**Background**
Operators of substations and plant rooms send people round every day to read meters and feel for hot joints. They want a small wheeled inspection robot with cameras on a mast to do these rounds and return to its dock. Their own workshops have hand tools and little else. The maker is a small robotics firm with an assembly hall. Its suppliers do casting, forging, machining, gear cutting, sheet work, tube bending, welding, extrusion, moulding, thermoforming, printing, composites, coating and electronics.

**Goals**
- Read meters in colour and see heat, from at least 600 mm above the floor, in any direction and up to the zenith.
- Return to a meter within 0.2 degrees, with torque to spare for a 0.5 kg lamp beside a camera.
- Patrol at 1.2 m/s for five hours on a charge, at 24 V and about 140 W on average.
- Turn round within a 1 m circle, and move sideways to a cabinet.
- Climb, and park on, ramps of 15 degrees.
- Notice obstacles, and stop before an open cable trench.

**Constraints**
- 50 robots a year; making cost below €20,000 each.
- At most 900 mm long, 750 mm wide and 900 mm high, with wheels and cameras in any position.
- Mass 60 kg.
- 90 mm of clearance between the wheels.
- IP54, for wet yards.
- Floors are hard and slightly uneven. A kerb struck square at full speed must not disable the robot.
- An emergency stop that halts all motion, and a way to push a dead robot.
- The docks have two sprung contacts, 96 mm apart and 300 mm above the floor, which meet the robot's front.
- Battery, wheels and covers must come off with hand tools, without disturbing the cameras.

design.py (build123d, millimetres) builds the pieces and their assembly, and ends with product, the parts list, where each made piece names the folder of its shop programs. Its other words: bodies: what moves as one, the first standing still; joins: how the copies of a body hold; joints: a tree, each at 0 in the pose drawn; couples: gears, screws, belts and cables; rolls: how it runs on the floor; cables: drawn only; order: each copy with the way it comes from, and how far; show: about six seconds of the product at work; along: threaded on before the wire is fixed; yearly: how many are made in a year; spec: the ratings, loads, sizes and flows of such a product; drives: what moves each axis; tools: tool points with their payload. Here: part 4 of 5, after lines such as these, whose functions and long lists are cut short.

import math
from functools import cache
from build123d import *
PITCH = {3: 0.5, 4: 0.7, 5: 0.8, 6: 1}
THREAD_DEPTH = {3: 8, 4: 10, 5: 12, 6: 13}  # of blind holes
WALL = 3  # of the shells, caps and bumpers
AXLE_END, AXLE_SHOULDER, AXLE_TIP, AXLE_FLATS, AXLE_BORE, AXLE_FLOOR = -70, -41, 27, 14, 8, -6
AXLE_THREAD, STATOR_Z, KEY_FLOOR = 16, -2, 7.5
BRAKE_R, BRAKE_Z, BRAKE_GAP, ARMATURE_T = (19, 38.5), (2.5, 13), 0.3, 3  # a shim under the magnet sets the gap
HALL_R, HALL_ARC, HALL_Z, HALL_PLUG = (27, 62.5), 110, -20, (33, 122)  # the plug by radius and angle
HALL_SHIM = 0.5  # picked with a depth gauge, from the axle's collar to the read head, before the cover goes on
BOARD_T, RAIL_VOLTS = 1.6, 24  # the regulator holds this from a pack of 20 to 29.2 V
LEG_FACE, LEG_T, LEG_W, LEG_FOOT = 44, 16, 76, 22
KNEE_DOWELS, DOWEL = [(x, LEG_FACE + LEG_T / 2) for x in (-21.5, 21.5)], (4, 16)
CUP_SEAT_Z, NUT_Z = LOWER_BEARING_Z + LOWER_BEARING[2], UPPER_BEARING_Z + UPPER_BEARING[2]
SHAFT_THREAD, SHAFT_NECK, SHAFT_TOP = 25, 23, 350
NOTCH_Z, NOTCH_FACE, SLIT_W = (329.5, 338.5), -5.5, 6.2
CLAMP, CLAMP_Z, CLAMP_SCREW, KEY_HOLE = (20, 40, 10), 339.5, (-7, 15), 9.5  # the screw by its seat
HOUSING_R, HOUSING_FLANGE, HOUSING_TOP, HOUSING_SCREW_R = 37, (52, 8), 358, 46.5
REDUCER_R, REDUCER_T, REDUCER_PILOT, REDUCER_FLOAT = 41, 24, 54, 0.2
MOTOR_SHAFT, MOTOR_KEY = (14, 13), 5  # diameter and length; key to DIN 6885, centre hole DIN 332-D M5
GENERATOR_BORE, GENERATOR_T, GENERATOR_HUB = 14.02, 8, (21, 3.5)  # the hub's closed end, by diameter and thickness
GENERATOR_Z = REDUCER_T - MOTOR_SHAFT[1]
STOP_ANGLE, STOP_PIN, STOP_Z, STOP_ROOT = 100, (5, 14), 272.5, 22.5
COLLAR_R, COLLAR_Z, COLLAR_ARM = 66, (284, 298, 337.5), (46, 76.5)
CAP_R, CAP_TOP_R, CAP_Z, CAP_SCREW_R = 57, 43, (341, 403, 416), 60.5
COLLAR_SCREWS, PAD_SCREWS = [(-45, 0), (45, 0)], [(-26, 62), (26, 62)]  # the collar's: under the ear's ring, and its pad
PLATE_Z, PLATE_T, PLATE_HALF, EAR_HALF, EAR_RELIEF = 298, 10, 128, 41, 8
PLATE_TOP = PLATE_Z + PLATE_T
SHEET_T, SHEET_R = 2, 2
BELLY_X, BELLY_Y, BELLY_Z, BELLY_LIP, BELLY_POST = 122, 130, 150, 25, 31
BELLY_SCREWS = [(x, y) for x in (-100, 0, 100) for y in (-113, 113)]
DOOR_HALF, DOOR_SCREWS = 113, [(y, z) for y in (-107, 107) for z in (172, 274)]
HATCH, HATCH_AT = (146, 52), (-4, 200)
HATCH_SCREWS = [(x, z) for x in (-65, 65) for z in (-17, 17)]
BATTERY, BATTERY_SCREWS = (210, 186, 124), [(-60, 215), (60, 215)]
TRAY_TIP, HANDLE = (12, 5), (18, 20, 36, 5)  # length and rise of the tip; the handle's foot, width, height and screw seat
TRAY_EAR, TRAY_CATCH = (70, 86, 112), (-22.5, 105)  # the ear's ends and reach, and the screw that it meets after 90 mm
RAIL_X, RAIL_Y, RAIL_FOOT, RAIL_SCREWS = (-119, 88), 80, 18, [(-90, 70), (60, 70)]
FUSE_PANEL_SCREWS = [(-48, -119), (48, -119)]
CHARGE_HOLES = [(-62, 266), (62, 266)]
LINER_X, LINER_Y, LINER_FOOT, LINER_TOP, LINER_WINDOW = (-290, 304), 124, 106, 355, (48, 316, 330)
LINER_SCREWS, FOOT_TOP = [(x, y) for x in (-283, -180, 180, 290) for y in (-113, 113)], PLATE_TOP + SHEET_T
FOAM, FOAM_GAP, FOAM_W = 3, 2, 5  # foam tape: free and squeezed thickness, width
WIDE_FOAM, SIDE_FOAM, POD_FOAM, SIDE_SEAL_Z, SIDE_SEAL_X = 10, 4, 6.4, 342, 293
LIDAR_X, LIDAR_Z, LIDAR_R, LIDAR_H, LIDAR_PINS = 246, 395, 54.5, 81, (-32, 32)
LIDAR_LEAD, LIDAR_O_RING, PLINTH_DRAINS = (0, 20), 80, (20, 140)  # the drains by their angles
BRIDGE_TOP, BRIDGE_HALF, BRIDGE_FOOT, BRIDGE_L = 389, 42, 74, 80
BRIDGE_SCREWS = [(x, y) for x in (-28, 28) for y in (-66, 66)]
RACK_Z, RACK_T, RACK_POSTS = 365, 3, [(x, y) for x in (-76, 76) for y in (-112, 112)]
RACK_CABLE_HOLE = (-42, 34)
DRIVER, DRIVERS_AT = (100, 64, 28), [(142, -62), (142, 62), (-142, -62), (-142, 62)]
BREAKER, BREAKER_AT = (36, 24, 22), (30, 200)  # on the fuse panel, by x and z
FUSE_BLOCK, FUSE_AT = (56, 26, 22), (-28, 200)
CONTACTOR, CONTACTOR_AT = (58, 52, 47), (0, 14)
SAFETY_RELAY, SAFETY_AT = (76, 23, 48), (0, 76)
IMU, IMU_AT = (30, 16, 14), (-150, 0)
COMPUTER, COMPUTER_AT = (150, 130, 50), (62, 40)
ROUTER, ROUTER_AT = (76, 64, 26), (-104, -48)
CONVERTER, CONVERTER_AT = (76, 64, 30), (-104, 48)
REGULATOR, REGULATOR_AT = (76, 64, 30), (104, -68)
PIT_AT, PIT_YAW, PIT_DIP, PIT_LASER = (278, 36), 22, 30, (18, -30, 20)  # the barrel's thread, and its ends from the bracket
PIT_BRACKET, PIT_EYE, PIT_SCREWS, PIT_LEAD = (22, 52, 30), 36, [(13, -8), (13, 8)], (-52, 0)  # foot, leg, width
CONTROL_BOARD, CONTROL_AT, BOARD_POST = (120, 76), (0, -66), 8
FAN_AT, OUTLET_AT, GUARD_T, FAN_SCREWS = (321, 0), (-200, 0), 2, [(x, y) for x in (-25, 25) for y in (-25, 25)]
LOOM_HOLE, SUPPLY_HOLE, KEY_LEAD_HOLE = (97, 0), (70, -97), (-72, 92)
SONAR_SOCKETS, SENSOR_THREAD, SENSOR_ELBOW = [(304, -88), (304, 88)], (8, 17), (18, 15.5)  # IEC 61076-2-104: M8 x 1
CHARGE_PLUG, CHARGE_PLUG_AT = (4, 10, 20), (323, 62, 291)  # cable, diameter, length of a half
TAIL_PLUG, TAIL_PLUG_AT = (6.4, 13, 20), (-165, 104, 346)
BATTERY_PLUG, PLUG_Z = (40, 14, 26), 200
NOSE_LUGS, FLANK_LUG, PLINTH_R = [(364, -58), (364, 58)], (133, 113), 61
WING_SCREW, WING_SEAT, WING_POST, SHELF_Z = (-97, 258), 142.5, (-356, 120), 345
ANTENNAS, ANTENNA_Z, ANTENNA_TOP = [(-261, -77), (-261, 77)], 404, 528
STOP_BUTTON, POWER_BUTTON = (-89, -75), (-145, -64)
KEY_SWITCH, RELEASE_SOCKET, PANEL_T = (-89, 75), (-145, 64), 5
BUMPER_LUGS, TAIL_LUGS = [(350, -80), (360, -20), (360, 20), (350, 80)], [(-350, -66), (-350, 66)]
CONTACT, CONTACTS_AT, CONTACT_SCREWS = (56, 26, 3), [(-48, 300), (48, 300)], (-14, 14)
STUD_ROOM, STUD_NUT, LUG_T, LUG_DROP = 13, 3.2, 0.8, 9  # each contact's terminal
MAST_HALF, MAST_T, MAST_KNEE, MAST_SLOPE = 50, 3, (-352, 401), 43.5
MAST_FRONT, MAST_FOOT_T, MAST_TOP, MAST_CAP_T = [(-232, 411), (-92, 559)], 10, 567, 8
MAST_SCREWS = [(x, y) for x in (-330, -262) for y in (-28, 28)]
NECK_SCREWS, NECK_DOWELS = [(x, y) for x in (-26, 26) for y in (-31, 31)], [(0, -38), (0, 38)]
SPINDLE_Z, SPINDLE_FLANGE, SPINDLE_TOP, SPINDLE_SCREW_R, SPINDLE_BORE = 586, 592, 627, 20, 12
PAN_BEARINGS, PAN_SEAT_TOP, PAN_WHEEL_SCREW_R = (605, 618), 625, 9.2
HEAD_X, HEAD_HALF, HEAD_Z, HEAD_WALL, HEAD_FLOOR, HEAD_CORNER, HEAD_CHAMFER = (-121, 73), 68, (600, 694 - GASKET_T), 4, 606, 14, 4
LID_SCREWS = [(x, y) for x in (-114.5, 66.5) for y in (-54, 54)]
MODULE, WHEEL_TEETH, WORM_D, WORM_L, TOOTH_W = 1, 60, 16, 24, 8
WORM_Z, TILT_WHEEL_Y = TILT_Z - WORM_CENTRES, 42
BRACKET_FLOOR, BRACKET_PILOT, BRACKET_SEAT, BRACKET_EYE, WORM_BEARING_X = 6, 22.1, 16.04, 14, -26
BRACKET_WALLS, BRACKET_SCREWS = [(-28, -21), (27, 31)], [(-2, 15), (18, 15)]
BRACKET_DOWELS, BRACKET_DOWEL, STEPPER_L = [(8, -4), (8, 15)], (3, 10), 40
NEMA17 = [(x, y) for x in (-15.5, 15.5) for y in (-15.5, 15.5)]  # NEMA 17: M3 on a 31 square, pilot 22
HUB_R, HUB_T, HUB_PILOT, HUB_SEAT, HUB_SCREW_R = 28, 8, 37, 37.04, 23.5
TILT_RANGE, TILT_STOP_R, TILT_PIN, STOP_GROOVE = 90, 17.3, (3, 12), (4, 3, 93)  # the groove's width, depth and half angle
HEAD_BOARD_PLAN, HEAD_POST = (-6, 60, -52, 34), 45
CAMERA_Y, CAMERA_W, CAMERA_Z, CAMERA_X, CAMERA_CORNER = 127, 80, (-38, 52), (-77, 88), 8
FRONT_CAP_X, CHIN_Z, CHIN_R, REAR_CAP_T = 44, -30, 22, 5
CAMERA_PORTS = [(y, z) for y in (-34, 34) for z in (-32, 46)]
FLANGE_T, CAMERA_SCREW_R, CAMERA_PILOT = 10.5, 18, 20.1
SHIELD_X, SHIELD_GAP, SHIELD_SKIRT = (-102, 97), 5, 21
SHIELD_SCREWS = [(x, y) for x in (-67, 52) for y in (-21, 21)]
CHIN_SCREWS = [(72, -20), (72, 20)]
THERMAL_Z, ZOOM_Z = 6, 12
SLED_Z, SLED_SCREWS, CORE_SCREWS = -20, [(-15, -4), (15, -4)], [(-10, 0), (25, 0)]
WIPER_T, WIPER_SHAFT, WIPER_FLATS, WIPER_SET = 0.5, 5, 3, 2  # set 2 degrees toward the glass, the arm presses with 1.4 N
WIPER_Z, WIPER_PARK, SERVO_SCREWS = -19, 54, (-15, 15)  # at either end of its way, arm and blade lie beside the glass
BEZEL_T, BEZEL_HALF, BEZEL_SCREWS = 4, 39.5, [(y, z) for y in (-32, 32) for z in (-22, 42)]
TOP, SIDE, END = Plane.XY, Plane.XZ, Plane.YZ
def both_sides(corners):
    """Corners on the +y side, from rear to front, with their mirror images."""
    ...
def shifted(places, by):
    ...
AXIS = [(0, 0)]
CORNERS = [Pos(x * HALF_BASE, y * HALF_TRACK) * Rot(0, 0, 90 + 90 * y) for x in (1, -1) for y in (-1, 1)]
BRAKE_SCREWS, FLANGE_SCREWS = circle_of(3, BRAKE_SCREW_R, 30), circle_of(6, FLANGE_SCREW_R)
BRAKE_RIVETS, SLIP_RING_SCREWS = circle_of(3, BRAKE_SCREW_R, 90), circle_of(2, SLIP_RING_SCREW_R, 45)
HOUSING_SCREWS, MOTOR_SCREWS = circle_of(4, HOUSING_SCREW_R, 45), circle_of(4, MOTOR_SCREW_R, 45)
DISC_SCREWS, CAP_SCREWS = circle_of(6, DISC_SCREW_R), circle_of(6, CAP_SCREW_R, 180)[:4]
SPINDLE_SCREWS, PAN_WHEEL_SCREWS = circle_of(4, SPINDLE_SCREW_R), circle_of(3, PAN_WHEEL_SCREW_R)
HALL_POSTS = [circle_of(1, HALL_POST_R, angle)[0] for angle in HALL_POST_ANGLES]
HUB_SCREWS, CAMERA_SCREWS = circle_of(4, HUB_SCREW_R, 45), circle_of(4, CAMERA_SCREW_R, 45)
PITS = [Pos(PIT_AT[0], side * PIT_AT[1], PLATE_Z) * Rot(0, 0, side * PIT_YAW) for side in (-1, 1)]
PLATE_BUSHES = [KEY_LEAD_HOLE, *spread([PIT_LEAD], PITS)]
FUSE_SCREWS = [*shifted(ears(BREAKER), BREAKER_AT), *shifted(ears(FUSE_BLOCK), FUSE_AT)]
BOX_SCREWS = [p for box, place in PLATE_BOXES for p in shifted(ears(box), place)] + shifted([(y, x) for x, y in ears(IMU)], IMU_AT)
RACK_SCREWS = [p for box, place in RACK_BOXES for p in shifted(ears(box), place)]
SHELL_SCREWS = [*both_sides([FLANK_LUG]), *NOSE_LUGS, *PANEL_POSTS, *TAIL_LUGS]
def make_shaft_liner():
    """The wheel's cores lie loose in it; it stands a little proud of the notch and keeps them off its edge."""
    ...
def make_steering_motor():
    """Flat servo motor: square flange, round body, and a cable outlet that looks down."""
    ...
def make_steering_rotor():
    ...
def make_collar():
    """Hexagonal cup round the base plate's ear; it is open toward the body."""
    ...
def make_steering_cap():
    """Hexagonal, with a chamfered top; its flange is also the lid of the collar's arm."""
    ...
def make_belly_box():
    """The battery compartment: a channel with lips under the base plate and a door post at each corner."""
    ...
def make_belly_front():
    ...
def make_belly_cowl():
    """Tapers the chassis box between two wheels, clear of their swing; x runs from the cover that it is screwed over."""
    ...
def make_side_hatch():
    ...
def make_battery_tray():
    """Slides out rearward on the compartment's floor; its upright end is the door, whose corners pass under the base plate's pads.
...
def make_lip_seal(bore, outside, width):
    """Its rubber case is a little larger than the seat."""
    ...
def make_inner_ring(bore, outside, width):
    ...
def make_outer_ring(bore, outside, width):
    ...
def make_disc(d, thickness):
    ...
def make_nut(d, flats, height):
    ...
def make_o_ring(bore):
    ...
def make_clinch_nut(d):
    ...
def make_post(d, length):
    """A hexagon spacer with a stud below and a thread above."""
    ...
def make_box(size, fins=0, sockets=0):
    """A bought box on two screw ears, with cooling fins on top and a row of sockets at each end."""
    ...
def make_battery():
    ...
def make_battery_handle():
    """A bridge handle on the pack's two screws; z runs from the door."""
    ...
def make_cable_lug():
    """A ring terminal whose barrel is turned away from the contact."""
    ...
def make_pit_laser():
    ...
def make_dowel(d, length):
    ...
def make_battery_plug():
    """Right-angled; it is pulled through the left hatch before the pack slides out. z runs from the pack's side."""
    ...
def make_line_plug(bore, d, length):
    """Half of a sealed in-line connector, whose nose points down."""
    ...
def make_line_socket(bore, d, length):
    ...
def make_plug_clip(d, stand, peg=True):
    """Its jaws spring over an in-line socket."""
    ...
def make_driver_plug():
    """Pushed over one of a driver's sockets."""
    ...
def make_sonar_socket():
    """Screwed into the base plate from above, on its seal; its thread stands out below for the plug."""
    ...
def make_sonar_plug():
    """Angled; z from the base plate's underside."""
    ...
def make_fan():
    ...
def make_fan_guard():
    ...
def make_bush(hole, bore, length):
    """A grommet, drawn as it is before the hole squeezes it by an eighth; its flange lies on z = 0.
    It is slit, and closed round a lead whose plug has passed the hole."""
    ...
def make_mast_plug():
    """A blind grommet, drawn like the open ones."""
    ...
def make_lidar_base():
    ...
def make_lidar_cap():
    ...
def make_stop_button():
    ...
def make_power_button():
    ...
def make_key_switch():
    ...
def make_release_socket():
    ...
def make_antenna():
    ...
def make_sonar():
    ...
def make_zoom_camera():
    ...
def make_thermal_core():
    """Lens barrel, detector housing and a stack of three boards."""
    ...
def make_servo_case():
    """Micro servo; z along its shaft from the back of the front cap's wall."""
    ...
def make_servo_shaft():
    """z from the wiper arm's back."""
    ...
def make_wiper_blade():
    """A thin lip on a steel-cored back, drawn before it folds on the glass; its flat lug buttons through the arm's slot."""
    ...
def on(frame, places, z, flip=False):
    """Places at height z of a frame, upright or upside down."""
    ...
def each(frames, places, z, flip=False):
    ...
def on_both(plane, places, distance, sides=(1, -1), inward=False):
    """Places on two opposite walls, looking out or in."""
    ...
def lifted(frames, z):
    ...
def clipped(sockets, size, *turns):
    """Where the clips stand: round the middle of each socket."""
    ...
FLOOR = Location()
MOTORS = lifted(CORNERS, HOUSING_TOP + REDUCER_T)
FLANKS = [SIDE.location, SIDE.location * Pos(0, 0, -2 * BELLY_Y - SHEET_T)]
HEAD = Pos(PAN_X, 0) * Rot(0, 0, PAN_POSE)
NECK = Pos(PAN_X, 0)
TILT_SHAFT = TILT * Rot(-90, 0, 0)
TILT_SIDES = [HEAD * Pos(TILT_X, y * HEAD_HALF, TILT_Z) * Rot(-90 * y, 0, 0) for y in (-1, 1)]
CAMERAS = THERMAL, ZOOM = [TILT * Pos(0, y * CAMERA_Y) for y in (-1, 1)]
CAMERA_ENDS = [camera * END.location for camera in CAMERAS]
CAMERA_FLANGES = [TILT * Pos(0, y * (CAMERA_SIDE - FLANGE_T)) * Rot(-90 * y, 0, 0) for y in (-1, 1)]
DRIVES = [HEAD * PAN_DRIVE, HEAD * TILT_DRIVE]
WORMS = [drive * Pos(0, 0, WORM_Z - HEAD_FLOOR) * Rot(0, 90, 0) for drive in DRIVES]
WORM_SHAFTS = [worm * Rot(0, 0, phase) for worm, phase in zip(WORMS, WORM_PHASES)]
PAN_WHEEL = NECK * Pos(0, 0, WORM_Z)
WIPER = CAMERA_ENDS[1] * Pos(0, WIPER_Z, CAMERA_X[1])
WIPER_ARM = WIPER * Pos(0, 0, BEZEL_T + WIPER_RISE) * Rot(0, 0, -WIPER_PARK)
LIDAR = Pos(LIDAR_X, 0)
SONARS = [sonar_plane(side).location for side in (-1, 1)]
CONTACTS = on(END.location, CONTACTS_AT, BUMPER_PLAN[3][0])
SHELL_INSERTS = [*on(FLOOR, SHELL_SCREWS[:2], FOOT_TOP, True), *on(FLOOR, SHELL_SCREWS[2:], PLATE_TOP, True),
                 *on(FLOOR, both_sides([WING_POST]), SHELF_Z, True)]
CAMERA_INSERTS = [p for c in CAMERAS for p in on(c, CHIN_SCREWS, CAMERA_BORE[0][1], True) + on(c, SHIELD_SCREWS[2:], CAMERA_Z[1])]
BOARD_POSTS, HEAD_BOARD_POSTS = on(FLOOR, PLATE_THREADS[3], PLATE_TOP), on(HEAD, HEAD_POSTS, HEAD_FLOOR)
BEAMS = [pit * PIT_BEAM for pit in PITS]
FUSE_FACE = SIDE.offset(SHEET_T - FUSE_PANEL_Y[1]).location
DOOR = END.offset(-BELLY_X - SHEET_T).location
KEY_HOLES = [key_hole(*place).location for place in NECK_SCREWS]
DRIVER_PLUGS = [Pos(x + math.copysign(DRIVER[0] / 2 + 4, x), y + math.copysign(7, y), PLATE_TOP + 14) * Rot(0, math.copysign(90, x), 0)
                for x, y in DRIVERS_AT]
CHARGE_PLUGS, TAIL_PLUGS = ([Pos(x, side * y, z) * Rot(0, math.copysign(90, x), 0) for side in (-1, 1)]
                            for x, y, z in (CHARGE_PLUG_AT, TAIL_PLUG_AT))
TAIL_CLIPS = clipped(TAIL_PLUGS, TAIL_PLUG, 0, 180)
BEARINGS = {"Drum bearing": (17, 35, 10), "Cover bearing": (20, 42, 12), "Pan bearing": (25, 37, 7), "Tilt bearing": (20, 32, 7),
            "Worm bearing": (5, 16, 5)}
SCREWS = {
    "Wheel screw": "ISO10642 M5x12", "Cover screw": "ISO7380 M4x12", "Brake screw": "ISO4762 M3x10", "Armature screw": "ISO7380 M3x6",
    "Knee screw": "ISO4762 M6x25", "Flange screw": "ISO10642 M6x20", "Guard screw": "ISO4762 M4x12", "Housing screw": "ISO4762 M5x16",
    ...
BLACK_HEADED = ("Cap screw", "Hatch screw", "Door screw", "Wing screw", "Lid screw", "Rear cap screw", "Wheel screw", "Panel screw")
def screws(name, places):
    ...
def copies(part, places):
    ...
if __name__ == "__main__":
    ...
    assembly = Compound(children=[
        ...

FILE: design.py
        *screws("Generator screw", each(CORNERS, AXIS, HOUSING_TOP + GENERATOR_Z - GENERATOR_HUB[1], True)),  # Generator screw
        *copies(make_steering_motor(), MOTORS),  # Steering motor
        *copies(make_steering_rotor(), MOTORS),  # Steering rotor
        *screws("Motor screw", each(MOTORS, MOTOR_SCREWS, 6)),  # Motor screw
        *copies(make_ring(3, *STOP_PIN), [corner * Pos(0, STOP_ROOT, STOP_Z) * Rot(-90, 0, 0) for corner in CORNERS]),  # Stop pin
        *copies(make_shaft_liner(), CORNERS),  # Shaft liner
        *copies(make_collar(), CORNERS),  # Collar
        *screws("Collar screw", [place for corner in CORNERS for place in on(corner, COLLAR_SCREWS, PLATE_Z - WALL, True)
                                 + on(corner, PAD_SCREWS, COLLAR_Z[0], True)]),  # Collar screw
        *copies(make_ring(3, 4, 4, -4), each(CORNERS, CAP_SCREWS, COLLAR_Z[2])),  # Cap insert
        *copies(make_steering_cap(), CORNERS),  # Steering cap
        *screws("Cap screw", each(CORNERS, CAP_SCREWS, CAP_Z[0] - 1.5)),  # Cap screw
        # frame
        make_belly_box(),  # Belly box-1
        *copies(make_clinch_nut(5), on(FLOOR, BELLY_SCREWS, PLATE_Z - SHEET_T, True)),  # Belly nut
        *screws("Belly screw", on(FLOOR, BELLY_SCREWS, FOOT_TOP)),  # Belly screw
        *copies(make_clinch_nut(4), on_both(END, DOOR_SCREWS, BELLY_X - SHEET_T, (-1, 1), inward=True)),  # Door nut
        *screws("Door screw", on_both(END, DOOR_SCREWS, BELLY_X + 2 * SHEET_T, (-1, 1))),  # Door screw
        *[Rot(0, 0, turn) * Pos(BELLY_X + SHEET_T, 0) * make_belly_cowl() for turn in (180, 0)],  # Belly cowl
        END.location * Pos(0, 0, BELLY_X) * make_belly_front(),  # Belly front-1
        *copies(make_side_hatch(), each(FLANKS, [HATCH_AT], BELLY_Y)),  # Side hatch
        *copies(make_clinch_nut(4), on_both(SIDE, shifted(HATCH_SCREWS, HATCH_AT), BELLY_Y - SHEET_T, inward=True)),  # Hatch nut
        *screws("Hatch screw", on_both(SIDE, shifted(HATCH_SCREWS, HATCH_AT), BELLY_Y + SHEET_T)),  # Hatch screw
        *copies(make_ring(4, 7.1, 12), on_both(SIDE, [WING_SCREW], BELLY_Y - SHEET_T)),  # Wing standoff
        make_battery_tray(),  # Battery tray-1
        Pos(-BELLY_X, 0, BELLY_Z + 2 * SHEET_T) * make_battery(),  # Battery-1
        DOOR * Pos(0, BATTERY_SCREWS[0][1]) * Rot(180, 0, 0) * make_battery_handle(),  # Battery handle-1
        *screws("Battery screw", on(DOOR, BATTERY_SCREWS, -HANDLE[3], True)),  # Battery screw
        make_right_rail(),  # Right rail-1
        make_left_rail(),  # Left rail-1
        *screws("Rail screw", on(FLOOR, both_sides(RAIL_SCREWS), PLATE_Z - SHEET_T, True)),  # Rail screw
        make_fuse_panel(),  # Fuse panel-1
        *copies(make_clinch_nut(5), on(FLOOR, FUSE_PANEL_SCREWS, BELLY_Z + 2 * SHEET_T)),  # Panel nut
        *screws("Panel screw", on(FLOOR, FUSE_PANEL_SCREWS, BELLY_Z, True)),  # Panel screw
        *copies(make_clinch_nut(5), on(FLOOR, [TRAY_CATCH], BELLY_Z, True)),  # Catch nut
        *screws("Catch screw", on(FLOOR, [TRAY_CATCH], BELLY_Z - 2, True)),  # Catch screw
        *copies(make_clinch_nut(4), on(FUSE_FACE, FUSE_SCREWS, -SHEET_T, True)),  # Fuse nut
        *screws("Fuse screw", on(FUSE_FACE, FUSE_SCREWS, 3)),  # Fuse screw
        make_right_liner(),  # Right liner-1
        make_left_liner(),  # Left liner-1
        *screws("Liner screw", on(FLOOR, LINER_SCREWS, FOOT_TOP)),  # Liner screw
        # weather seals
        *copies(make_side_seal(), [SIDE.location * Pos(0, 0, z) for z in (LINER_Y, -LINER_Y - SIDE_FOAM)]),  # Side seal
        *copies(make_pod_seal(), CORNERS),  # Pod seal
        make_nose_seal(),  # Nose seal-1
        make_deck_seal(),  # Deck seal-1
        make_tail_seal(),  # Tail seal-1
        make_panel_seal(),  # Panel seal-1
        make_mast_seal(),  # Mast seal-1
        LIDAR * make_ring(2 * PLINTH_R, 2 * (PLINTH_R + FOAM), FOAM_W, BRIDGE_TOP),  # Lidar seal-1
        # electrics
        SIDE.location * Pos(0, PLUG_Z, -BATTERY[1] / 2) * Rot(180, 0, 0) * make_battery_plug(),  # Battery plug-1
        *copies(make_box(DRIVER, 7, 4), on(FLOOR, DRIVERS_AT, PLATE_TOP)),  # Motor driver
        *copies(make_driver_plug(), DRIVER_PLUGS),  # Driver plug
        FUSE_FACE * Pos(*BREAKER_AT) * make_box(BREAKER),  # Main breaker-1
        FUSE_FACE * Pos(*FUSE_AT) * make_box(FUSE_BLOCK),  # Bus block-1
        Pos(*CONTACTOR_AT, PLATE_TOP) * make_box(CONTACTOR, 0, 2),  # Contactor-1
        Pos(*SAFETY_AT, PLATE_TOP) * make_box(SAFETY_RELAY),  # Safety relay-1
        Pos(*IMU_AT, PLATE_TOP) * Rot(0, 0, 90) * make_box(IMU),  # Inertial unit-1
        *screws("Box screw", on(FLOOR, BOX_SCREWS, PLATE_TOP + 3)),  # Box screw
        *copies(make_laser_bracket(), PITS),  # Laser bracket
        *copies(make_pit_laser(), BEAMS),  # Pit laser
        *copies(make_nut(PIT_LASER[0], 24, 4), lifted(BEAMS, -4) + lifted(BEAMS, SHEET_T)),  # Laser nut
        *screws("Laser screw", each(PITS, PIT_SCREWS, -SHEET_T, True)),  # Laser screw
        *copies(make_fan_guard(), on(FLOOR, [FAN_AT, OUTLET_AT], PLATE_TOP)),  # Fan guard
        *screws("Outlet screw", on(Pos(*OUTLET_AT), FAN_SCREWS, PLATE_TOP + GUARD_T)),  # Outlet screw
        Pos(*FAN_AT, PLATE_TOP + GUARD_T) * make_fan(),  # Fan-1
        *screws("Fan screw", on(Pos(*FAN_AT), FAN_SCREWS, PLATE_TOP + GUARD_T + 15)),  # Fan screw
        Pos(*LOOM_HOLE, PLATE_TOP) * make_bush(20, 11, PLATE_T),  # Battery bush-1
        Pos(*SUPPLY_HOLE, PLATE_TOP) * make_bush(12, 4, PLATE_T),  # Supply bush-1
        *copies(make_bush(12, 2.5, PLATE_T), on(FLOOR, PLATE_BUSHES, PLATE_TOP)),  # Plate bush
        Pos(*RACK_CABLE_HOLE, RACK_Z + RACK_T) * make_bush(24, 22, RACK_T),  # Rack bush-1
        *copies(make_bush(10, 4, SHEET_T), on(END.location, CHARGE_HOLES, BELLY_X + SHEET_T)),  # Belly bush
        *copies(make_sonar_socket(), on(FLOOR, SONAR_SOCKETS, PLATE_TOP)),  # Sonar socket
        *copies(make_sonar_plug(), on(FLOOR, SONAR_SOCKETS, PLATE_Z)),  # Sonar plug
        *copies(make_line_plug(*CHARGE_PLUG), CHARGE_PLUGS),  # Charge plug
        *copies(make_line_socket(*CHARGE_PLUG), CHARGE_PLUGS),  # Charge socket
        *copies(make_plug_clip(CHARGE_PLUG[1], PLATE_Z - CHARGE_PLUG_AT[2]), clipped(CHARGE_PLUGS, CHARGE_PLUG, -90)),  # Charge clip
        *copies(make_line_plug(*TAIL_PLUG), TAIL_PLUGS),  # Tail plug
        *copies(make_line_socket(*TAIL_PLUG), TAIL_PLUGS),  # Tail socket
        *copies(make_plug_clip(TAIL_PLUG[1], LINER_Y - SHEET_T - TAIL_PLUG_AT[1], False), TAIL_CLIPS),  # Tail clip
        Pos(*CONTROL_AT, PLATE_TOP + BOARD_POST) * make_control_board(),  # Control board-1
        *copies(make_post(3, BOARD_POST), BOARD_POSTS),  # Board post
        *screws("Board screw", lifted(BOARD_POSTS, BOARD_POST + BOARD_T) + lifted(HEAD_BOARD_POSTS, HEAD_POST + BOARD_T)),  # Board screw
        *copies(make_post(4, RACK_Z - FOOT_TOP), on(FLOOR, RACK_POSTS, FOOT_TOP)),  # Rack post
        Pos(0, 0, RACK_Z) * make_rack(),  # Rack-1
        *copies(make_clinch_nut(4), on(FLOOR, RACK_SCREWS, RACK_Z, True)),  # Rack nut
        *screws("Rack screw", on(FLOOR, RACK_POSTS, RACK_Z + RACK_T)),  # Rack screw
        Pos(*COMPUTER_AT, RACK_Z + RACK_T) * make_box(COMPUTER, 15, 6),  # Computer-1
        Pos(*ROUTER_AT, RACK_Z + RACK_T) * make_box(ROUTER, 0, 4),  # Router-1
        Pos(*CONVERTER_AT, RACK_Z + RACK_T) * make_box(CONVERTER, 7, 3),  # Converter-1
        Pos(*REGULATOR_AT, RACK_Z + RACK_T) * make_box(REGULATOR, 7, 3),  # Regulator-1
        *screws("Unit screw", on(FLOOR, RACK_SCREWS, RACK_Z + RACK_T + 3)),  # Unit screw
        LIDAR * make_lidar_bridge(),  # Lidar bridge-1
        *screws("Bridge screw", on(LIDAR, BRIDGE_SCREWS, PLATE_TOP + 3)),  # Bridge screw
        LIDAR * Pos(0, 0, BRIDGE_TOP) * make_lidar_plinth(),  # Lidar plinth-1
        LIDAR * Pos(0, 0, LIDAR_Z - 0.75) * make_o_ring(LIDAR_O_RING),  # Lidar O-ring-1
        LIDAR * Pos(*LIDAR_LEAD, BRIDGE_TOP - 3) * Rot(180, 0, 0) * make_bush(14, 5, 3),  # Lidar bush-1
        LIDAR * Pos(0, 0, LIDAR_Z) * make_lidar_base(),  # Lidar base-1
        LIDAR * Pos(0, 0, LIDAR_Z + 17) * make_disc(2 * LIDAR_R - 4, LIDAR_H - 32),  # Lidar window-1
        LIDAR * Pos(0, 0, LIDAR_Z) * make_lidar_cap(),  # Lidar cap-1
        *screws("Lidar screw", on(LIDAR, AXIS, BRIDGE_TOP - 3, True)),  # Lidar screw
        # shells
        make_bonnet(),  # Bonnet-1
        make_left_flank(),  # Left flank-1
        make_right_flank(),  # Right flank-1
        make_deck(),  # Deck-1
        make_left_wing(),  # Left wing-1
        make_right_wing(),  # Right wing-1
        make_tail_panel(),  # Tail panel-1
        make_tail_bumper(),  # Tail bumper-1
        make_front_bumper(),  # Front bumper-1
        *copies(make_ring(4, 5, 6, -6), SHELL_INSERTS),  # Shell insert
        *screws("Tail screw", on(FLOOR, both_sides([WING_POST]), SHELF_Z - WALL, True)),  # Tail screw
        *screws("Shell screw", on(FLOOR, SHELL_SCREWS, PLATE_Z, True)),  # Shell screw
        *screws("Wing screw", on_both(SIDE, [WING_SCREW], WING_SEAT)),  # Wing screw
        *screws("Bumper screw", on(FLOOR, BUMPER_LUGS, PLATE_Z - 8, True)),  # Bumper screw
        *copies(make_charging_contact(), CONTACTS),  # Charging contact
        *screws("Contact screw", each(CONTACTS, [(x, 0) for x in CONTACT_SCREWS], CONTACT[2])),  # Contact screw
        *copies(make_ring(3.2, 7, 0.5), each(CONTACTS, [(x, 0) for x in CONTACT_SCREWS], -WALL, True)),  # Contact washer
        *copies(make_nut(3, 5.5, 2.4), each(CONTACTS, [(x, 0) for x in CONTACT_SCREWS], -WALL - 0.5, True)),  # Contact nut
        *screws("Terminal screw", lifted(CONTACTS, CONTACT[2])),  # Terminal screw
        *copies(make_nut(4, 7, STUD_NUT), lifted(CONTACTS, -STUD_NUT) + lifted(CONTACTS, -2 * STUD_NUT - LUG_T)),  # Terminal nut
        *copies(make_cable_lug(), lifted(CONTACTS, -STUD_NUT)),  # Cable lug
        *copies(make_sonar(), SONARS),  # Sonar
        *copies(make_nut(16, 20, 3), each(SONARS, AXIS, -WALL, True)),  # Sonar nut
        PANEL.location * Pos(*STOP_BUTTON) * make_stop_button(),  # Stop button-1
        *copies(make_nut(22, 26, 5), on(PANEL.location, [STOP_BUTTON], -PANEL_T, True)),  # Stop button nut
        PANEL.location * Pos(*POWER_BUTTON) * make_power_button(),  # Power button-1
        PANEL.location * Pos(*KEY_SWITCH) * make_key_switch(),  # Key switch-1
        PANEL.location * Pos(*RELEASE_SOCKET) * make_release_socket(),  # Release socket-1
        *copies(make_nut(16, 19, 3), on(PANEL.location, [POWER_BUTTON, KEY_SWITCH, RELEASE_SOCKET], -PANEL_T, True)),  # Switch nut
        *copies(make_antenna(), on(FLOOR, ANTENNAS, ANTENNA_Z)),  # Antenna
        *copies(make_nut(12, 15, 4), on(FLOOR, ANTENNAS, ANTENNA_Z - 19, True)),  # Antenna nut
        # mast
        make_mast_back(),  # Mast back-1
        *copies(make_mast_side(), [*on(SIDE.location, AXIS, MAST_HALF - MAST_T), *on(SIDE.location, AXIS, -MAST_HALF)]),  # Mast side
        make_mast_front(),  # Mast front-1
        Pos(0, 0, PLATE_TOP) * make_mast_foot(),  # Mast foot-1

        NECK * Pos(0, 0, MAST_TOP - MAST_CAP_T) * make_mast_cap(),  # Mast cap-1
        *copies(make_mast_plug(), KEY_HOLES),  # Mast plug
        *screws("Mast screw", on(FLOOR, MAST_SCREWS, PLATE_Z, True)),  # Mast screw
        # head
        NECK * make_pan_base(),  # Pan base-1
        *copies(make_dowel(*DOWEL), on(NECK, NECK_DOWELS, MAST_TOP - MAST_CAP_T)),  # Neck dowel
        *screws("Neck screw", on(NECK, NECK_SCREWS, MAST_TOP - MAST_CAP_T, True)),  # Neck screw
        NECK * make_pan_spindle(),  # Pan spindle-1
        *screws("Spindle screw", on(NECK, SPINDLE_SCREWS, SPINDLE_Z, True)),  # Spindle screw
        NECK * Pos(0, 0, HEAD_Z[0]) * make_lip_seal(28, 37, 4),  # Pan seal-1
        *[NECK * Pos(0, 0, z) * make_outer_ring(*BEARINGS["Pan bearing"]) for z in PAN_BEARINGS],  # Pan bearing outer
        *[NECK * Pos(0, 0, z) * make_inner_ring(*BEARINGS["Pan bearing"]) for z in PAN_BEARINGS],  # Pan bearing inner
        NECK * Pos(0, 0, PAN_BEARINGS[0] + 7) * make_pan_spacer(),  # Pan spacer-1
        PAN_WHEEL * make_pan_wheel(),  # Pan wheel-1
        *screws("Pan wheel screw", on(PAN_WHEEL, PAN_WHEEL_SCREWS, TOOTH_W / 2)),  # Pan wheel screw
        NECK * make_slip_ring(),  # Slip ring-1
        HEAD * make_slip_ring_stem(),  # Slip ring stem-1
        *screws("Slip ring screw", on(NECK, SLIP_RING_SCREWS, SPINDLE_Z - 2, True)),  # Slip ring screw
        HEAD * make_head_body(),  # Head body-1
        *copies(make_worm_bracket(), DRIVES),  # Worm bracket
        *copies(make_bracket_shim(), DRIVES),  # Bracket shim
        *copies(make_dowel(*BRACKET_DOWEL), on(HEAD, HEAD_FLOOR_DOWELS, HEAD_Z[0])),  # Bracket dowel
        *screws("Bracket screw", each(DRIVES, BRACKET_SCREWS, BRACKET_FLOOR)),  # Bracket screw
        *copies(make_stepper(), lifted(WORMS, BRACKET_WALLS[1][1])),  # Stepper
        *copies(make_stepper_rotor(), lifted(WORM_SHAFTS, BRACKET_WALLS[1][1])),  # Stepper rotor
        *screws("Stepper screw", each(WORMS, NEMA17, BRACKET_WALLS[1][0], True)),  # Stepper screw
        *copies(make_worm(), WORM_SHAFTS),  # Worm
        *screws("Worm set screw", [shaft * Pos(6, 0, WORM_SET_SCREW) * Rot(0, 90, 0) for shaft in WORM_SHAFTS]),  # Worm set screw
        *copies(make_outer_ring(*BEARINGS["Worm bearing"]), lifted(WORMS, WORM_BEARING_X)),  # Worm bearing outer
        *copies(make_inner_ring(*BEARINGS["Worm bearing"]), lifted(WORMS, WORM_BEARING_X)),  # Worm bearing inner
        *copies(make_nut(5, 8, 4.7), each(WORM_SHAFTS, AXIS, WORM_BEARING_X, True)),  # Worm nut
        *copies(make_post(3, HEAD_POST), HEAD_BOARD_POSTS),  # Head post
        HEAD * Pos(0, 0, HEAD_FLOOR + HEAD_POST) * make_head_board(),  # Head board-1
        *copies(make_tilt_hub(), TILT_SIDES),  # Tilt hub
        *screws("Hub screw", each(TILT_SIDES, HUB_SCREWS, HUB_T)),  # Hub screw
        *copies(make_outer_ring(*BEARINGS["Tilt bearing"]), lifted(TILT_SIDES, TILT_SEAT - HEAD_HALF)),  # Tilt bearing outer
        *copies(make_inner_ring(*BEARINGS["Tilt bearing"]), lifted(TILT_SIDES, TILT_SEAT - HEAD_HALF)),  # Tilt bearing inner
        *copies(make_lip_seal(20, 28, 4), lifted(TILT_SIDES, HUB_T - 4)),  # Tilt seal
        TILT_SHAFT * make_tilt_shaft(),  # Tilt shaft-1
        TILT_SHAFT * Pos(0, 0, TILT_WHEEL_Y) * make_tilt_wheel(),  # Tilt wheel-1
        *screws("Wheel set screw", [TILT_SHAFT * Pos(17, 0, TILT_FLATS[1]) * Rot(0, 90, 0)]),  # Wheel set screw
        HEAD * Pos(0, 0, HEAD_Z[1]) * make_lid_gasket(),  # Lid gasket-1
        HEAD * make_head_lid(),  # Head lid-1
        *screws("Lid screw", on(HEAD, LID_SCREWS, LID_SEAT)),  # Lid screw
        # cameras
        *copies(make_camera_flange(), CAMERA_FLANGES),  # Camera flange
        *copies(make_dowel(*TILT_PIN), each(CAMERA_FLANGES, [(-TILT_STOP_R, 0)], -STOP_GROOVE[1])),  # Tilt stop pin
        *screws("Camera screw", each(CAMERA_FLANGES, CAMERA_SCREWS, 0, True)),  # Camera screw
        *screws("Flange set screw", [flange * Pos(21, 0, FLANGE_T / 2) * Rot(0, 90, 0) for flange in CAMERA_FLANGES]),  # Flange set screw
        THERMAL * make_thermal_housing(),  # Thermal housing-1
        ZOOM * make_zoom_housing(),  # Zoom housing-1
        THERMAL * make_thermal_cap(),  # Thermal cap-1
        ZOOM * make_zoom_cap(),  # Zoom cap-1
        *copies(make_ring(3, 4, 4, -4), CAMERA_INSERTS),  # Camera insert
        *screws("Chin screw", each(CAMERAS, CHIN_SCREWS, CAMERA_Z[0], True)),  # Chin screw
        *copies(make_rear_gasket(), lifted(CAMERA_ENDS, REAR_FACE)),  # Rear gasket
        *copies(make_rear_cap(), lifted(CAMERA_ENDS, REAR_FACE - REAR_CAP_T)),  # Rear cap
        *screws("Rear cap screw", each(CAMERA_ENDS, CAMERA_PORTS, REAR_FACE - REAR_CAP_T, True)),  # Rear cap screw
        *copies(make_camera_sled(), CAMERAS),  # Camera sled
        *screws("Sled screw", each(CAMERA_ENDS, SLED_SCREWS, REAR_FACE + SHEET_T)),  # Sled screw
        THERMAL * make_thermal_core(),  # Thermal core-1
        ZOOM * make_zoom_camera(),  # Zoom camera-1
        *screws("Core screw", each(CAMERAS, CORE_SCREWS, SLED_Z - SHEET_T, True)),  # Core screw
        CAMERA_ENDS[0] * Pos(0, THERMAL_Z, CAMERA_X[1] - 2) * make_disc(34, 2),  # Germanium window-1
        CAMERA_ENDS[1] * Pos(0, ZOOM_Z, CAMERA_X[1]) * make_disc(44, BEZEL_T),  # Glass window-1
        CAMERA_ENDS[1] * Pos(0, 0, CAMERA_X[1]) * make_window_bezel(),  # Window bezel-1
        *screws("Bezel screw", on(CAMERA_ENDS[1], BEZEL_SCREWS, CAMERA_X[1] + BEZEL_T)),  # Bezel screw
        WIPER * Pos(0, 0, -WALL) * make_servo_case(),  # Wiper servo-1
        WIPER * make_lip_seal(WIPER_SHAFT, 10, BEZEL_T),  # Wiper seal-1
        WIPER_ARM * make_servo_shaft(),  # Wiper spline-1
        *screws("Servo screw", on(WIPER, [(y, 0) for y in SERVO_SCREWS], -WALL - 8, True)),  # Servo screw
        WIPER_ARM * make_wiper_arm(),  # Wiper arm-1
        WIPER_ARM * Pos(0, 0, WIPER_T) * make_ring(2.2, 5, 0.3),  # Wiper washer-1
        *screws("Wiper screw", on(WIPER_ARM, AXIS, WIPER_T + 0.3)),  # Wiper screw
        WIPER_ARM * make_wiper_blade(),  # Wiper blade-1
        THERMAL * make_thermal_shield(),  # Thermal shield-1
        ZOOM * make_zoom_shield(),  # Zoom shield-1
        *copies(make_ring(3.2, 6, SHIELD_GAP), each(CAMERAS, SHIELD_SCREWS, CAMERA_Z[1])),  # Shield spacer
        *screws("Shield screw", each(CAMERAS, SHIELD_SCREWS, CAMERA_Z[1] + SHIELD_GAP + SHEET_T)),  # Shield screw
    ])


# ---- The product
def made(name, material, finish, **more):
    return {name: {"folder": name.lower().replace(" ", "_"), "material": material, "finish": finish, **more}}


def bought(name, what, finish, grams=None, **more):
    return {name: {"bought": what, "finish": finish, **({"grams": grams} if grams else {}), **more}}


def thread(d, start, end, places=AXIS, plane=TOP, male=False, pitch=None):
    return [{"male": male, "d": d, "pitch": pitch or PITCH[d], "from": plane.from_local_coords((x, y, start)),
             "to": plane.from_local_coords((x, y, end))}
            for x, y in places]


def tape(names, width, thickness):
    what = f"closed-cell EPDM foam sealing tape {width} x {thickness}"
    return {name: {"bought": what, "finish": "black rubber", "material": "foam"} for name in names}


def bearing(name, what, grams=None):
    return {**bought(f"{name} inner", what, "steel", grams), **bought(f"{name} outer", what, "steel", grams)}


ALLOY, SHEET, STEEL, BRONZE = "aluminium 6061-T6", "aluminium 5052-H32", "alloy steel 42CrMo4", "phosphor bronze"
MATT, GLOSS, WHITE, SILVER, DARK = "#1b1b1d plastic", "#050506 paint", "#ecebe6 paint", "#b9bab8 paint", "#17181a paint"
WHEEL_MOTOR = "frameless outer-rotor motor 24 V 200 W, 138 x 24, 6 N m, 15 N m peak"
WHEEL_BRAKE = "permanent-magnet power-off brake 77 x 15, 24 V 8 W, 8 N m"
REDUCER = "strain wave reducer, flat, size 17, 50:1, 12 N m, 24 N m peak"
SERVO = "flat servo motor, 60 mm flange, 24 V 100 W, 0.32 N m, with encoder"
STEPPER = "stepper motor NEMA 17 x 40, 24 V 1.2 A, 0.42 N m, 0.25 N m at 600 rpm, with multi-turn absolute encoder"
CAPSULE = "capsule slip ring 22 x 40 with long stem and keyed plugs, 16 ways of 2 A, two of its channels for 100 Mbit Ethernet"
LIDAR_UNIT, WIPER_SERVO = "16-line lidar 109 x 81, 12 V 9 W", "micro servo 5 V 1 W, 0.3 N m"
STAINLESS = "stainless steel 420"
PIECES = {
    **made("Tyre", "rubber NR", "#4b4e4b rubber"),
    **made("Wheel", "aluminium A356", DARK),
    **made("Drum", ALLOY, DARK),
    **made("Motor cover", ALLOY, DARK),
    **made("Axle", STAINLESS, "stainless steel", threads=thread(AXLE_THREAD, AXLE_END, -LEG_FACE - 3, male=True, pitch=1.5)),
    **made("Hall board", "FR4", "green plastic"),
    **made("Leg plate", ALLOY, DARK),
    **made("Leg arm", ALLOY, DARK),
    **made("Leg guard", "PA12", MATT),
    **made("Steering shaft", STAINLESS, "stainless steel", threads=thread(SHAFT_THREAD, NUT_Z, NOTCH_Z[0], male=True, pitch=1.5)),
    **made("Steering housing", ALLOY, DARK),
    **made("Drive disc", "steel C45", "blackened steel"),
    **made("Collar", "ASA", MATT),
    **made("Steering cap", "ASA", MATT),
    **made("Base plate", ALLOY, DARK),
    **made("Belly box", SHEET, DARK),
    **made("Belly front", SHEET, DARK),
    **made("Belly cowl", SHEET, DARK),
    **made("Side hatch", SHEET, DARK),
    **made("Battery tray", SHEET, DARK),
    **made("Right rail", SHEET, "aluminium"),
    **made("Left rail", SHEET, "aluminium"),
    **made("Fuse panel", SHEET, "aluminium"),
    **made("Laser bracket", SHEET, DARK),
    **made("Right liner", SHEET, DARK),
    **made("Left liner", SHEET, DARK),
    **made("Control board", "FR4", "green plastic"),
    **made("Rack", SHEET, "aluminium"),
    **made("Lidar bridge", SHEET, "aluminium"),
    **made("Lidar plinth", "PA12", GLOSS),
    **made("Bonnet", "PA12", GLOSS),
    **made("Left flank", "PA12", GLOSS),
    **made("Right flank", "PA12", GLOSS),
    **made("Deck", "PA12", WHITE),
    **made("Left wing", "PA12", WHITE),
    **made("Right wing", "PA12", WHITE),
    **made("Tail panel", "PA12", MATT),
    **made("Tail bumper", "PA12", MATT),
    **made("Front bumper", "PA12", MATT),
    **made("Charging contact", "copper", "nickel"),
    **made("Mast back", SHEET, SILVER),
    **made("Mast side", SHEET, SILVER),
    **made("Mast front", SHEET, SILVER),
    **made("Mast foot", ALLOY, SILVER),
    **made("Mast cap", ALLOY, SILVER),
    **made("Pan base", ALLOY, SILVER),
    **made("Pan spindle", "stainless steel 303", "stainless steel"),
    **made("Pan spacer", "stainless steel 303", "stainless steel"),
    **made("Pan wheel", BRONZE, "bronze"),
    **made("Head body", ALLOY, SILVER),
    **made("Worm bracket", ALLOY, "aluminium"),
    **made("Bracket shim", "stainless steel 304", "stainless steel"),
    **made("Worm", STEEL, "steel", threads=thread(WORM_SHAFT, WORM_ENDS[0], WORM_BEARING_X + 0.5, male=True)),
    **made("Head board", "FR4", "green plastic"),
    **made("Tilt hub", ALLOY, "aluminium"),
    **made("Tilt shaft", "stainless steel 303", "stainless steel"),
    **made("Tilt wheel", BRONZE, "bronze"),
    **made("Lid gasket", "rubber EPDM", "grey rubber"),
    **made("Head lid", ALLOY, SILVER),
    **made("Camera flange", ALLOY, "aluminium"),
    **made("Thermal housing", "aluminium 6063-T6", SILVER),
    **made("Zoom housing", "aluminium 6063-T6", SILVER),
    **made("Thermal cap", "PA12", MATT),
    **made("Zoom cap", "PA12", MATT),
    **made("Rear gasket", "rubber EPDM", "black rubber"),
    **made("Rear cap", SHEET, DARK),
    **made("Camera sled", SHEET, "aluminium"),
    **made("Window bezel", SHEET, "aluminium"),
    **made("Wiper arm", "stainless spring steel 301", "stainless steel", flexible=True),
    **made("Thermal shield", SHEET, SILVER),
    **made("Zoom shield", SHEET, SILVER),
    **{name: {"bought": standard, "finish": "stainless steel"} for name, standard in SCREWS.items()},
    **{name: {"bought": SCREWS[name], "finish": DARK, "material": "stainless steel 304"} for name in BLACK_HEADED},
    **bought("Terminal screw", SCREWS["Terminal screw"], "brass"),
    **bought("Clamp screw", SCREWS["Clamp screw"] + " 12.9", "blackened steel"),  # tightened to 10 N m
    **bearing("Drum bearing", "BEARING 6003 2RS C3"),
    **bearing("Cover bearing", "BEARING 6004 2RS C3"),
    **bearing("Lower bearing", "tapered roller bearing 32006, 30 x 55 x 17", 85),
    **bearing("Upper bearing", "tapered roller bearing 32005, 25 x 47 x 15", 57),
    **bearing("Pan bearing", "BEARING 6805 2RS"),
    **bearing("Tilt bearing", "BEARING 6804 2RS"),
    **bearing("Worm bearing", "BEARING 625 2RS"),
    **bought("Hall shim", "shim ring DIN 988 3 x 6 x 0.5", "steel", 0.1),
    **bought("Axle shim", "shim ring DIN 988 17 x 24 x 0.5", "steel", 1),
    **bought("Wheel rotor", WHEEL_MOTOR, "steel", 520),
    **bought("Wheel stator", WHEEL_MOTOR, "grey paint", 750,
             threads=thread(3, HALL_Z + HALL_SHIM, HALL_Z + HALL_SHIM + THREAD_DEPTH[3], HALL_POSTS)),
    **bought("Wheel winding", WHEEL_MOTOR, "copper", 330),
    **bought("Brake magnet", WHEEL_BRAKE, "zinc steel", 220, threads=thread(3, BRAKE_Z[0], 10, BRAKE_SCREWS)),
    **bought("Brake armature", WHEEL_BRAKE, "steel", 65),
    **bought("Brake spring", WHEEL_BRAKE, "blackened steel", 4, flexible=True, material="spring steel"),
    **bought("Brake shim", "the brake maker's air gap shim, 38 x 77 x 0.5", "steel", 13),
    **bought("Hall latch", "bipolar Hall latch DRV5013, TO-92, 5 V", "black plastic", 0.1),
    **bought("Wheel encoder ring", "axial magnetic encoder ring 50 x 72 x 4.7, 50 pole pairs of 4 mm", "dark grey plastic", 34),
    **bought("Steering encoder ring", "absolute encoder magnet ring 40 x 46 x 4", "dark grey plastic", 6),
    **bought("Angle sensor", "absolute off-axis angle sensor M6, 5 V", "stainless steel", 5, threads=thread(6, 27, REDUCER_R, male=True)),
    **bought("Cover O-ring", "ORING 135x2", "black rubber", material="rubber NBR"),
    **bought("Lidar O-ring", "ORING 80x2", "black rubber", material="rubber NBR"),
    **tape(["Side seal"], WIDE_FOAM, SIDE_FOAM),
    **tape(["Pod seal"], WIDE_FOAM, POD_FOAM),
    **tape(["Nose seal", "Deck seal", "Tail seal", "Panel seal", "Mast seal", "Lidar seal"], FOAM_W, FOAM),
    **bought("Axle seal", "lip seal 20 x 35 x 7", "black rubber", 7, material="rubber NBR"),
    **bought("Steering seal", "lip seal 42 x 65 x 7", "black rubber", 18, material="rubber NBR"),
    **bought("Pan seal", "lip seal 28 x 37 x 4", "black rubber", 3, material="rubber NBR"),
    **bought("Tilt seal", "lip seal 20 x 28 x 4", "black rubber", 2, material="rubber NBR"),
    **bought("Axle key", "parallel key DIN 6885 A 6 x 6 x 14", "steel", 4),
    **bought("Axle washer", "ISO7089 M16", "zinc steel"),
    **bought("Axle nut", "ISO4032 M16x1.5", "zinc steel"),
    **bought("Potting", "polyurethane potting compound", "black rubber", 1, material="rubber"),
    **bought("Wheel plug", "keyed in-line motor plug 13 x 24, 3 x 20 A and 10 signal pins, IP67", "black plastic", 6),
    **bought("Wheel socket", "keyed in-line motor socket 13 x 24, 3 x 20 A and 10 signal pins, IP67", "black plastic", 6),
    **bought("Wheel clip", "push-in nylon cable clip for 13 mm", "black plastic", 1, material="PA6", flexible=True),
    **bought("Driver plug", "keyed, latching cable plug, 3 x 20 A and 10 signal pins", "black plastic", 5),
    **bought("Shaft liner", "PTFE cable bush, tube 16 x 14, 58 long", "white plastic", 6),
    **bought("Lock nut", "self-locking shaft nut, size KM5, M25 x 1.5", "steel", 28, threads=thread(25, 0, 7, pitch=1.5)),
    **bought("Clamp collar", "slit clamp collar 20 x 40 x 10, for an M5 screw", "blackened steel", 65,
             threads=thread(5, 0.75, 12, [(CLAMP_SCREW[1], CLAMP[2] / 2)], END)),
    **bought("Disc pin", "ISO2338 6x12", "steel"),
    **bought("Reducer case", REDUCER, "steel", 330),
    **bought("Flexspline", REDUCER, "steel", 120, threads=thread(4, -1, 8, DISC_SCREWS)),
    **bought("Wave generator", REDUCER, "steel", 45),
    **bought("Steering motor", SERVO, "black paint", 270),
    **bought("Steering rotor", SERVO, "steel", 110, threads=thread(5, -MOTOR_SHAFT[1], THREAD_DEPTH[5] - MOTOR_SHAFT[1])),
    **bought("Stop pin", "stainless spring pin ISO 8752 5 x 14", "stainless steel", 1.3, material="stainless spring steel 301"),
    **bought("Knee dowel", "ISO2338 4x16", "stainless steel"),
    **bought("Neck dowel", "ISO2338 4x16", "stainless steel"),
    **bought("Bracket dowel", "ISO2338 3x10", "stainless steel"),
    **bought("Tilt stop pin", "ISO2338 3x12", "stainless steel"),
    **bought("Cap insert", "INSERT M3x4", "brass"),
    **bought("Camera insert", "INSERT M3x4", "brass"),
    **bought("Shell insert", "INSERT M4x6", "brass"),
    **bought("Belly nut", "CLINCH M5", "zinc steel"),
    **bought("Door nut", "CLINCH M4", "zinc steel"),
    **bought("Rack nut", "CLINCH M4", "zinc steel"),
    **bought("Hatch nut", "CLINCH M4", "zinc steel"),
    **bought("Fuse nut", "CLINCH M4", "zinc steel"),
    **bought("Panel nut", "CLINCH M5", "zinc steel"),
    **bought("Catch nut", "CLINCH M5", "zinc steel"),
    **bought("Wing standoff", "STANDOFF M4x12", "zinc steel"),
    **bought("Board post", "hexagon spacer M3 x 8, male and female", "brass", 2, threads=thread(3, 0, -5, male=True) + thread(3, 8, 2)),
    **bought("Head post", "hexagon spacer M3 x 45, male and female", "brass", 9, threads=thread(3, 0, -5, male=True) + thread(3, 45, 39)),
    **bought("Rack post", "hexagon spacer M4 x 55, male and female", "brass", 18, threads=thread(4, 0, -7, male=True) + thread(4, 55, 47)),
    **bought("Shield spacer", "spacer sleeve 3.2 x 6 x 5", "stainless steel", 1),
    **bought("Battery", "LiFePO4 battery pack 24 V 30 Ah, IP65, with protection, fuse, thermistor, remote switch and charging diode",
             "#24508f plastic", 7500,
             threads=thread(5, 0, 12, [(y, z - BELLY_Z - 2 * SHEET_T) for y, z in BATTERY_SCREWS], END)),
    **bought("Battery plug", "keyed battery plug, 2 x 50 A, 2 x 10 A and 2 signal pins, IP67", "black plastic", 40),
    **bought("Battery handle", "bridge handle, 120 between its M5 screws", "black plastic", 40),
    **bought("Motor driver", "two-channel servo driver 24 V (18 to 36), 2 x 25 A peak, CAN, with inrush limiter, safe torque off, "
             "a brake output with its own supply input, brake release input, and a switchable 120 ohm terminator", "black paint", 300),
    **bought("Main breaker", "sealed DC circuit breaker 24 V 40 A, IP67", "light grey plastic", 90),
    **bought("Contactor", "four-pole DC contactor 24 V 4 x 20 A, with mirror contact", "black plastic", 190),
    **bought("Bus block", "two-pole fuse box with a sealed lid, four 15 A blade fuses and one of 10 A, IP67", "#c0281e plastic", 80),
    **bought("Safety relay", "two-channel safety relay 24 V 2 W, PL e, with cross-fault check, monitored reset and three contacts of 6 A",
             "yellow plastic", 130),
    **bought("Slip ring", CAPSULE, "black plastic", 35),
    **bought("Slip ring stem", CAPSULE, "steel", 15),
    **bought("Inertial unit", "inertial measurement unit 5 V", "orange paint", 20),
    **bought("Pit laser", "laser distance sensor M18, 0.1 to 2 m, 24 V 1 W, IP67", "black plastic", 45,
             threads=thread(*PIT_LASER, male=True, pitch=1)),
    **bought("Laser nut", "panel nut M18 x 1", "black plastic", 1, threads=thread(PIT_LASER[0], 0, 4, pitch=1)),
    **bought("Fan", "fan 60 x 15, 24 V 2 W, with thermostat", "black plastic", 45),
    **bought("Fan guard", "finger guard with filter mesh, 60 x 60", "black plastic", 6),
    **bought("Battery bush", "slit sealing grommet for a 20 hole, 11 cable", "black rubber", 3, material="rubber EPDM"),
    **bought("Supply bush", "slit sealing grommet for a 12 hole, 4 cable", "black rubber", 1, material="rubber EPDM"),
    **bought("Lidar bush", "slit sealing grommet for a 14 hole, 5 cable", "black rubber", 1, material="rubber EPDM"),
    **bought("Mast plug", "blind grommet for a 20 hole", "#b9bab8 rubber", 1, material="rubber EPDM"),
    **bought("Plate bush", "slit sealing grommet for a 12 hole, 2.5 cable", "black rubber", 1, material="rubber EPDM"),
    **bought("Rack bush", "open grommet for a 24 hole", "black rubber", 1, material="rubber EPDM"),
    **bought("Belly bush", "slit sealing grommet for a 10 hole, 4 cable", "black rubber", 1, material="rubber EPDM"),
    **bought("Computer", "fanless computer 12 V 25 W, with two RS-485 ports and a powered Ethernet port", "dark grey paint", 1200),
    **bought("Router", "wireless router with five-port switch 12 V 5 W", "#24508f paint", 220),
    **bought("Converter", "DC converter 24 V (18 to 36) to 12 V 100 W, fused", "aluminium", 260),
    **bought("Regulator", "buck-boost DC converter 24 V (18 to 36) to regulated 24 V 150 W", "aluminium", 280),
    **bought("Sonar socket", "keyed bulkhead socket M8 with seal and lead, four pins, IP67", "nickel", 6,
             threads=thread(SENSOR_THREAD[0], 0, -SENSOR_THREAD[1], male=True, pitch=1)),
    **bought("Sonar plug", "keyed angled plug M8, four pins, IP67", "black plastic", 4,
             threads=thread(SENSOR_THREAD[0], -1, PLATE_T - SENSOR_THREAD[1] - 1, pitch=1)),
    **bought("Charge plug", "keyed in-line plug 10 x 20, one pole of 15 A, IP67", "black plastic", 3),
    **bought("Charge socket", "keyed in-line socket 10 x 20, one pole of 15 A, IP67", "black plastic", 3),
    **bought("Charge clip", "push-in nylon cable clip for 10 mm", "black plastic", 1, material="PA6", flexible=True),
    **bought("Tail clip", "self-adhesive nylon cable clip for 13 mm", "black plastic", 1, material="PA6", flexible=True),
    **bought("Tail plug", "keyed in-line plug 13 x 20, six pins of 3 A", "black plastic", 4),
    **bought("Tail socket", "keyed in-line socket 13 x 20, six pins of 3 A", "black plastic", 4),
    **bought("Lidar base", LIDAR_UNIT, GLOSS, 300, threads=thread(6, 0, 10)),
    **bought("Lidar window", LIDAR_UNIT, "#0b3556 plastic", 400),
    **bought("Lidar cap", LIDAR_UNIT, "#d2d2cf paint", 170),
    **bought("Contact nut", "ISO4032 M3", "stainless steel"),
    **bought("Contact washer", "ISO7089 M3", "stainless steel"),
    **bought("Terminal nut", "ISO4032 M4", "brass"),
    **bought("Cable lug", "angled ring terminal M4, 2.5 mm2, tinned copper", "nickel", 2),
    **bought("Sonar", "ultrasonic sensor M16, 5 V", "black plastic", 12, threads=thread(16, 0, -13, male=True, pitch=1)),
    **bought("Sonar nut", "panel nut M16 x 1", "black plastic", 1, threads=thread(16, 0, 3, pitch=1)),
    **bought("Stop button", "emergency stop button 22 mm, two normally closed contacts, 24 V 3 A", "#c0181e plastic", 45,
             threads=thread(22, 0, -14, male=True, pitch=1)),
    **bought("Stop button nut", "panel nut M22 x 1", "black plastic", 2, threads=thread(22, 0, 5, pitch=1)),
    **bought("Power button", "start and reset push button 16 mm, 24 V 3 A", "#2a86c8 plastic", 15,
             threads=thread(16, 0, -12, male=True, pitch=1)),
    **bought("Key switch", "key switch 16 mm, 24 V 1 A, IP65", "stainless steel", 20, threads=thread(16, 0, -12, male=True, pitch=1)),
    **bought("Release socket", "capped two-pole socket 16 mm, 24 V 3 A, IP67", "black plastic", 12,
             threads=thread(16, 0, -12, male=True, pitch=1)),
    **bought("Switch nut", "panel nut M16 x 1, brass", "brass", 3, threads=thread(16, 0, 3, pitch=1)),
    **bought("Antenna", "rod antenna 2.4 and 5 GHz, M12 stud", "#c9c7bd plastic", 60, threads=thread(12, 0, -25, male=True, pitch=1)),
    **bought("Antenna nut", "panel nut M12 x 1", "brass", 3, threads=thread(12, 0, 4, pitch=1)),
    **bought("Worm nut", "ISO4032 M5", "zinc steel"),
    **bought("Stepper", STEPPER, "black paint", 230, threads=thread(3, 0, 6, NEMA17)),
    **bought("Stepper rotor", STEPPER, "steel", 70),
    **bought("Thermal core", "thermal camera core 384 x 288 with 19 mm lens, 12 V 2 W", "black paint", 170,
             threads=thread(3, SLED_Z, SLED_Z + 6, CORE_SCREWS)),
    **bought("Zoom camera", "zoom camera block 2560 x 1440, 30 x, 12 V 5 W", "dark grey paint", 320,
             threads=thread(3, SLED_Z, SLED_Z + 6, CORE_SCREWS)),
    **bought("Germanium window", "germanium window 34 x 2", "#8c8c86 paint", 10, material="glass"),
    **bought("Glass window", "glass window 44 x 4", "clear", 15, material="glass"),
    **bought("Wiper servo", WIPER_SERVO, "black plastic", 12),
    **bought("Wiper spline", WIPER_SERVO, "steel", 3, threads=thread(2, WIPER_T - 0.1, -7, pitch=0.4)),
    **bought("Wiper seal", "lip seal 5 x 10 x 4", "black rubber", 0.4, material="rubber NBR"),
    **bought("Wiper washer", "ISO7089 M2", "stainless steel"),
    **bought("Wiper blade", "wiper blade with a folding lip and a flat lug, 35 long", "black rubber", 1, material="rubber EPDM"),
}


def some(name, count=1, group=0):
    """The names of count copies of a piece; group counts such sets from 0."""
    return [f"{name}-{group * count + k + 1}" for k in range(count)]


def kit(k, *items):
    """The copies that belong to corner or side k: names, or (name, how many each has)."""
    return [copy for item in items for copy in (some(item, 1, k) if isinstance(item, str) else some(*item, k))]


def point(frame, *local):
    return list((frame * Pos(*local)).position)


def way(frame, *local):
    return list((frame * Pos(*local)).position - frame.position)


def put(names, direction, travel=60):
    return {"put": [names] if isinstance(names, str) else names, "from": direction, "travel": travel}


def group(name, first, *steps):
    return {"group": name, "steps": [{"put": [first] if isinstance(first, str) else first}, *steps]}


def pairs(names, other, how):
    return [[name, other, how] for name in names]


UP, DOWN, AHEAD, BEHIND, LEFT, RIGHT = [0, 0, 1], [0, 0, -1], [1, 0, 0], [-1, 0, 0], [0, 1, 0], [0, -1, 0]
PLACES = ["front right", "front left", "rear right", "rear left"]
BODIES, JOINS, JOINTS, COUPLES, DRIVEN, MODULES = {"frame": ["Base plate-1"]}, [], [], [], [], []
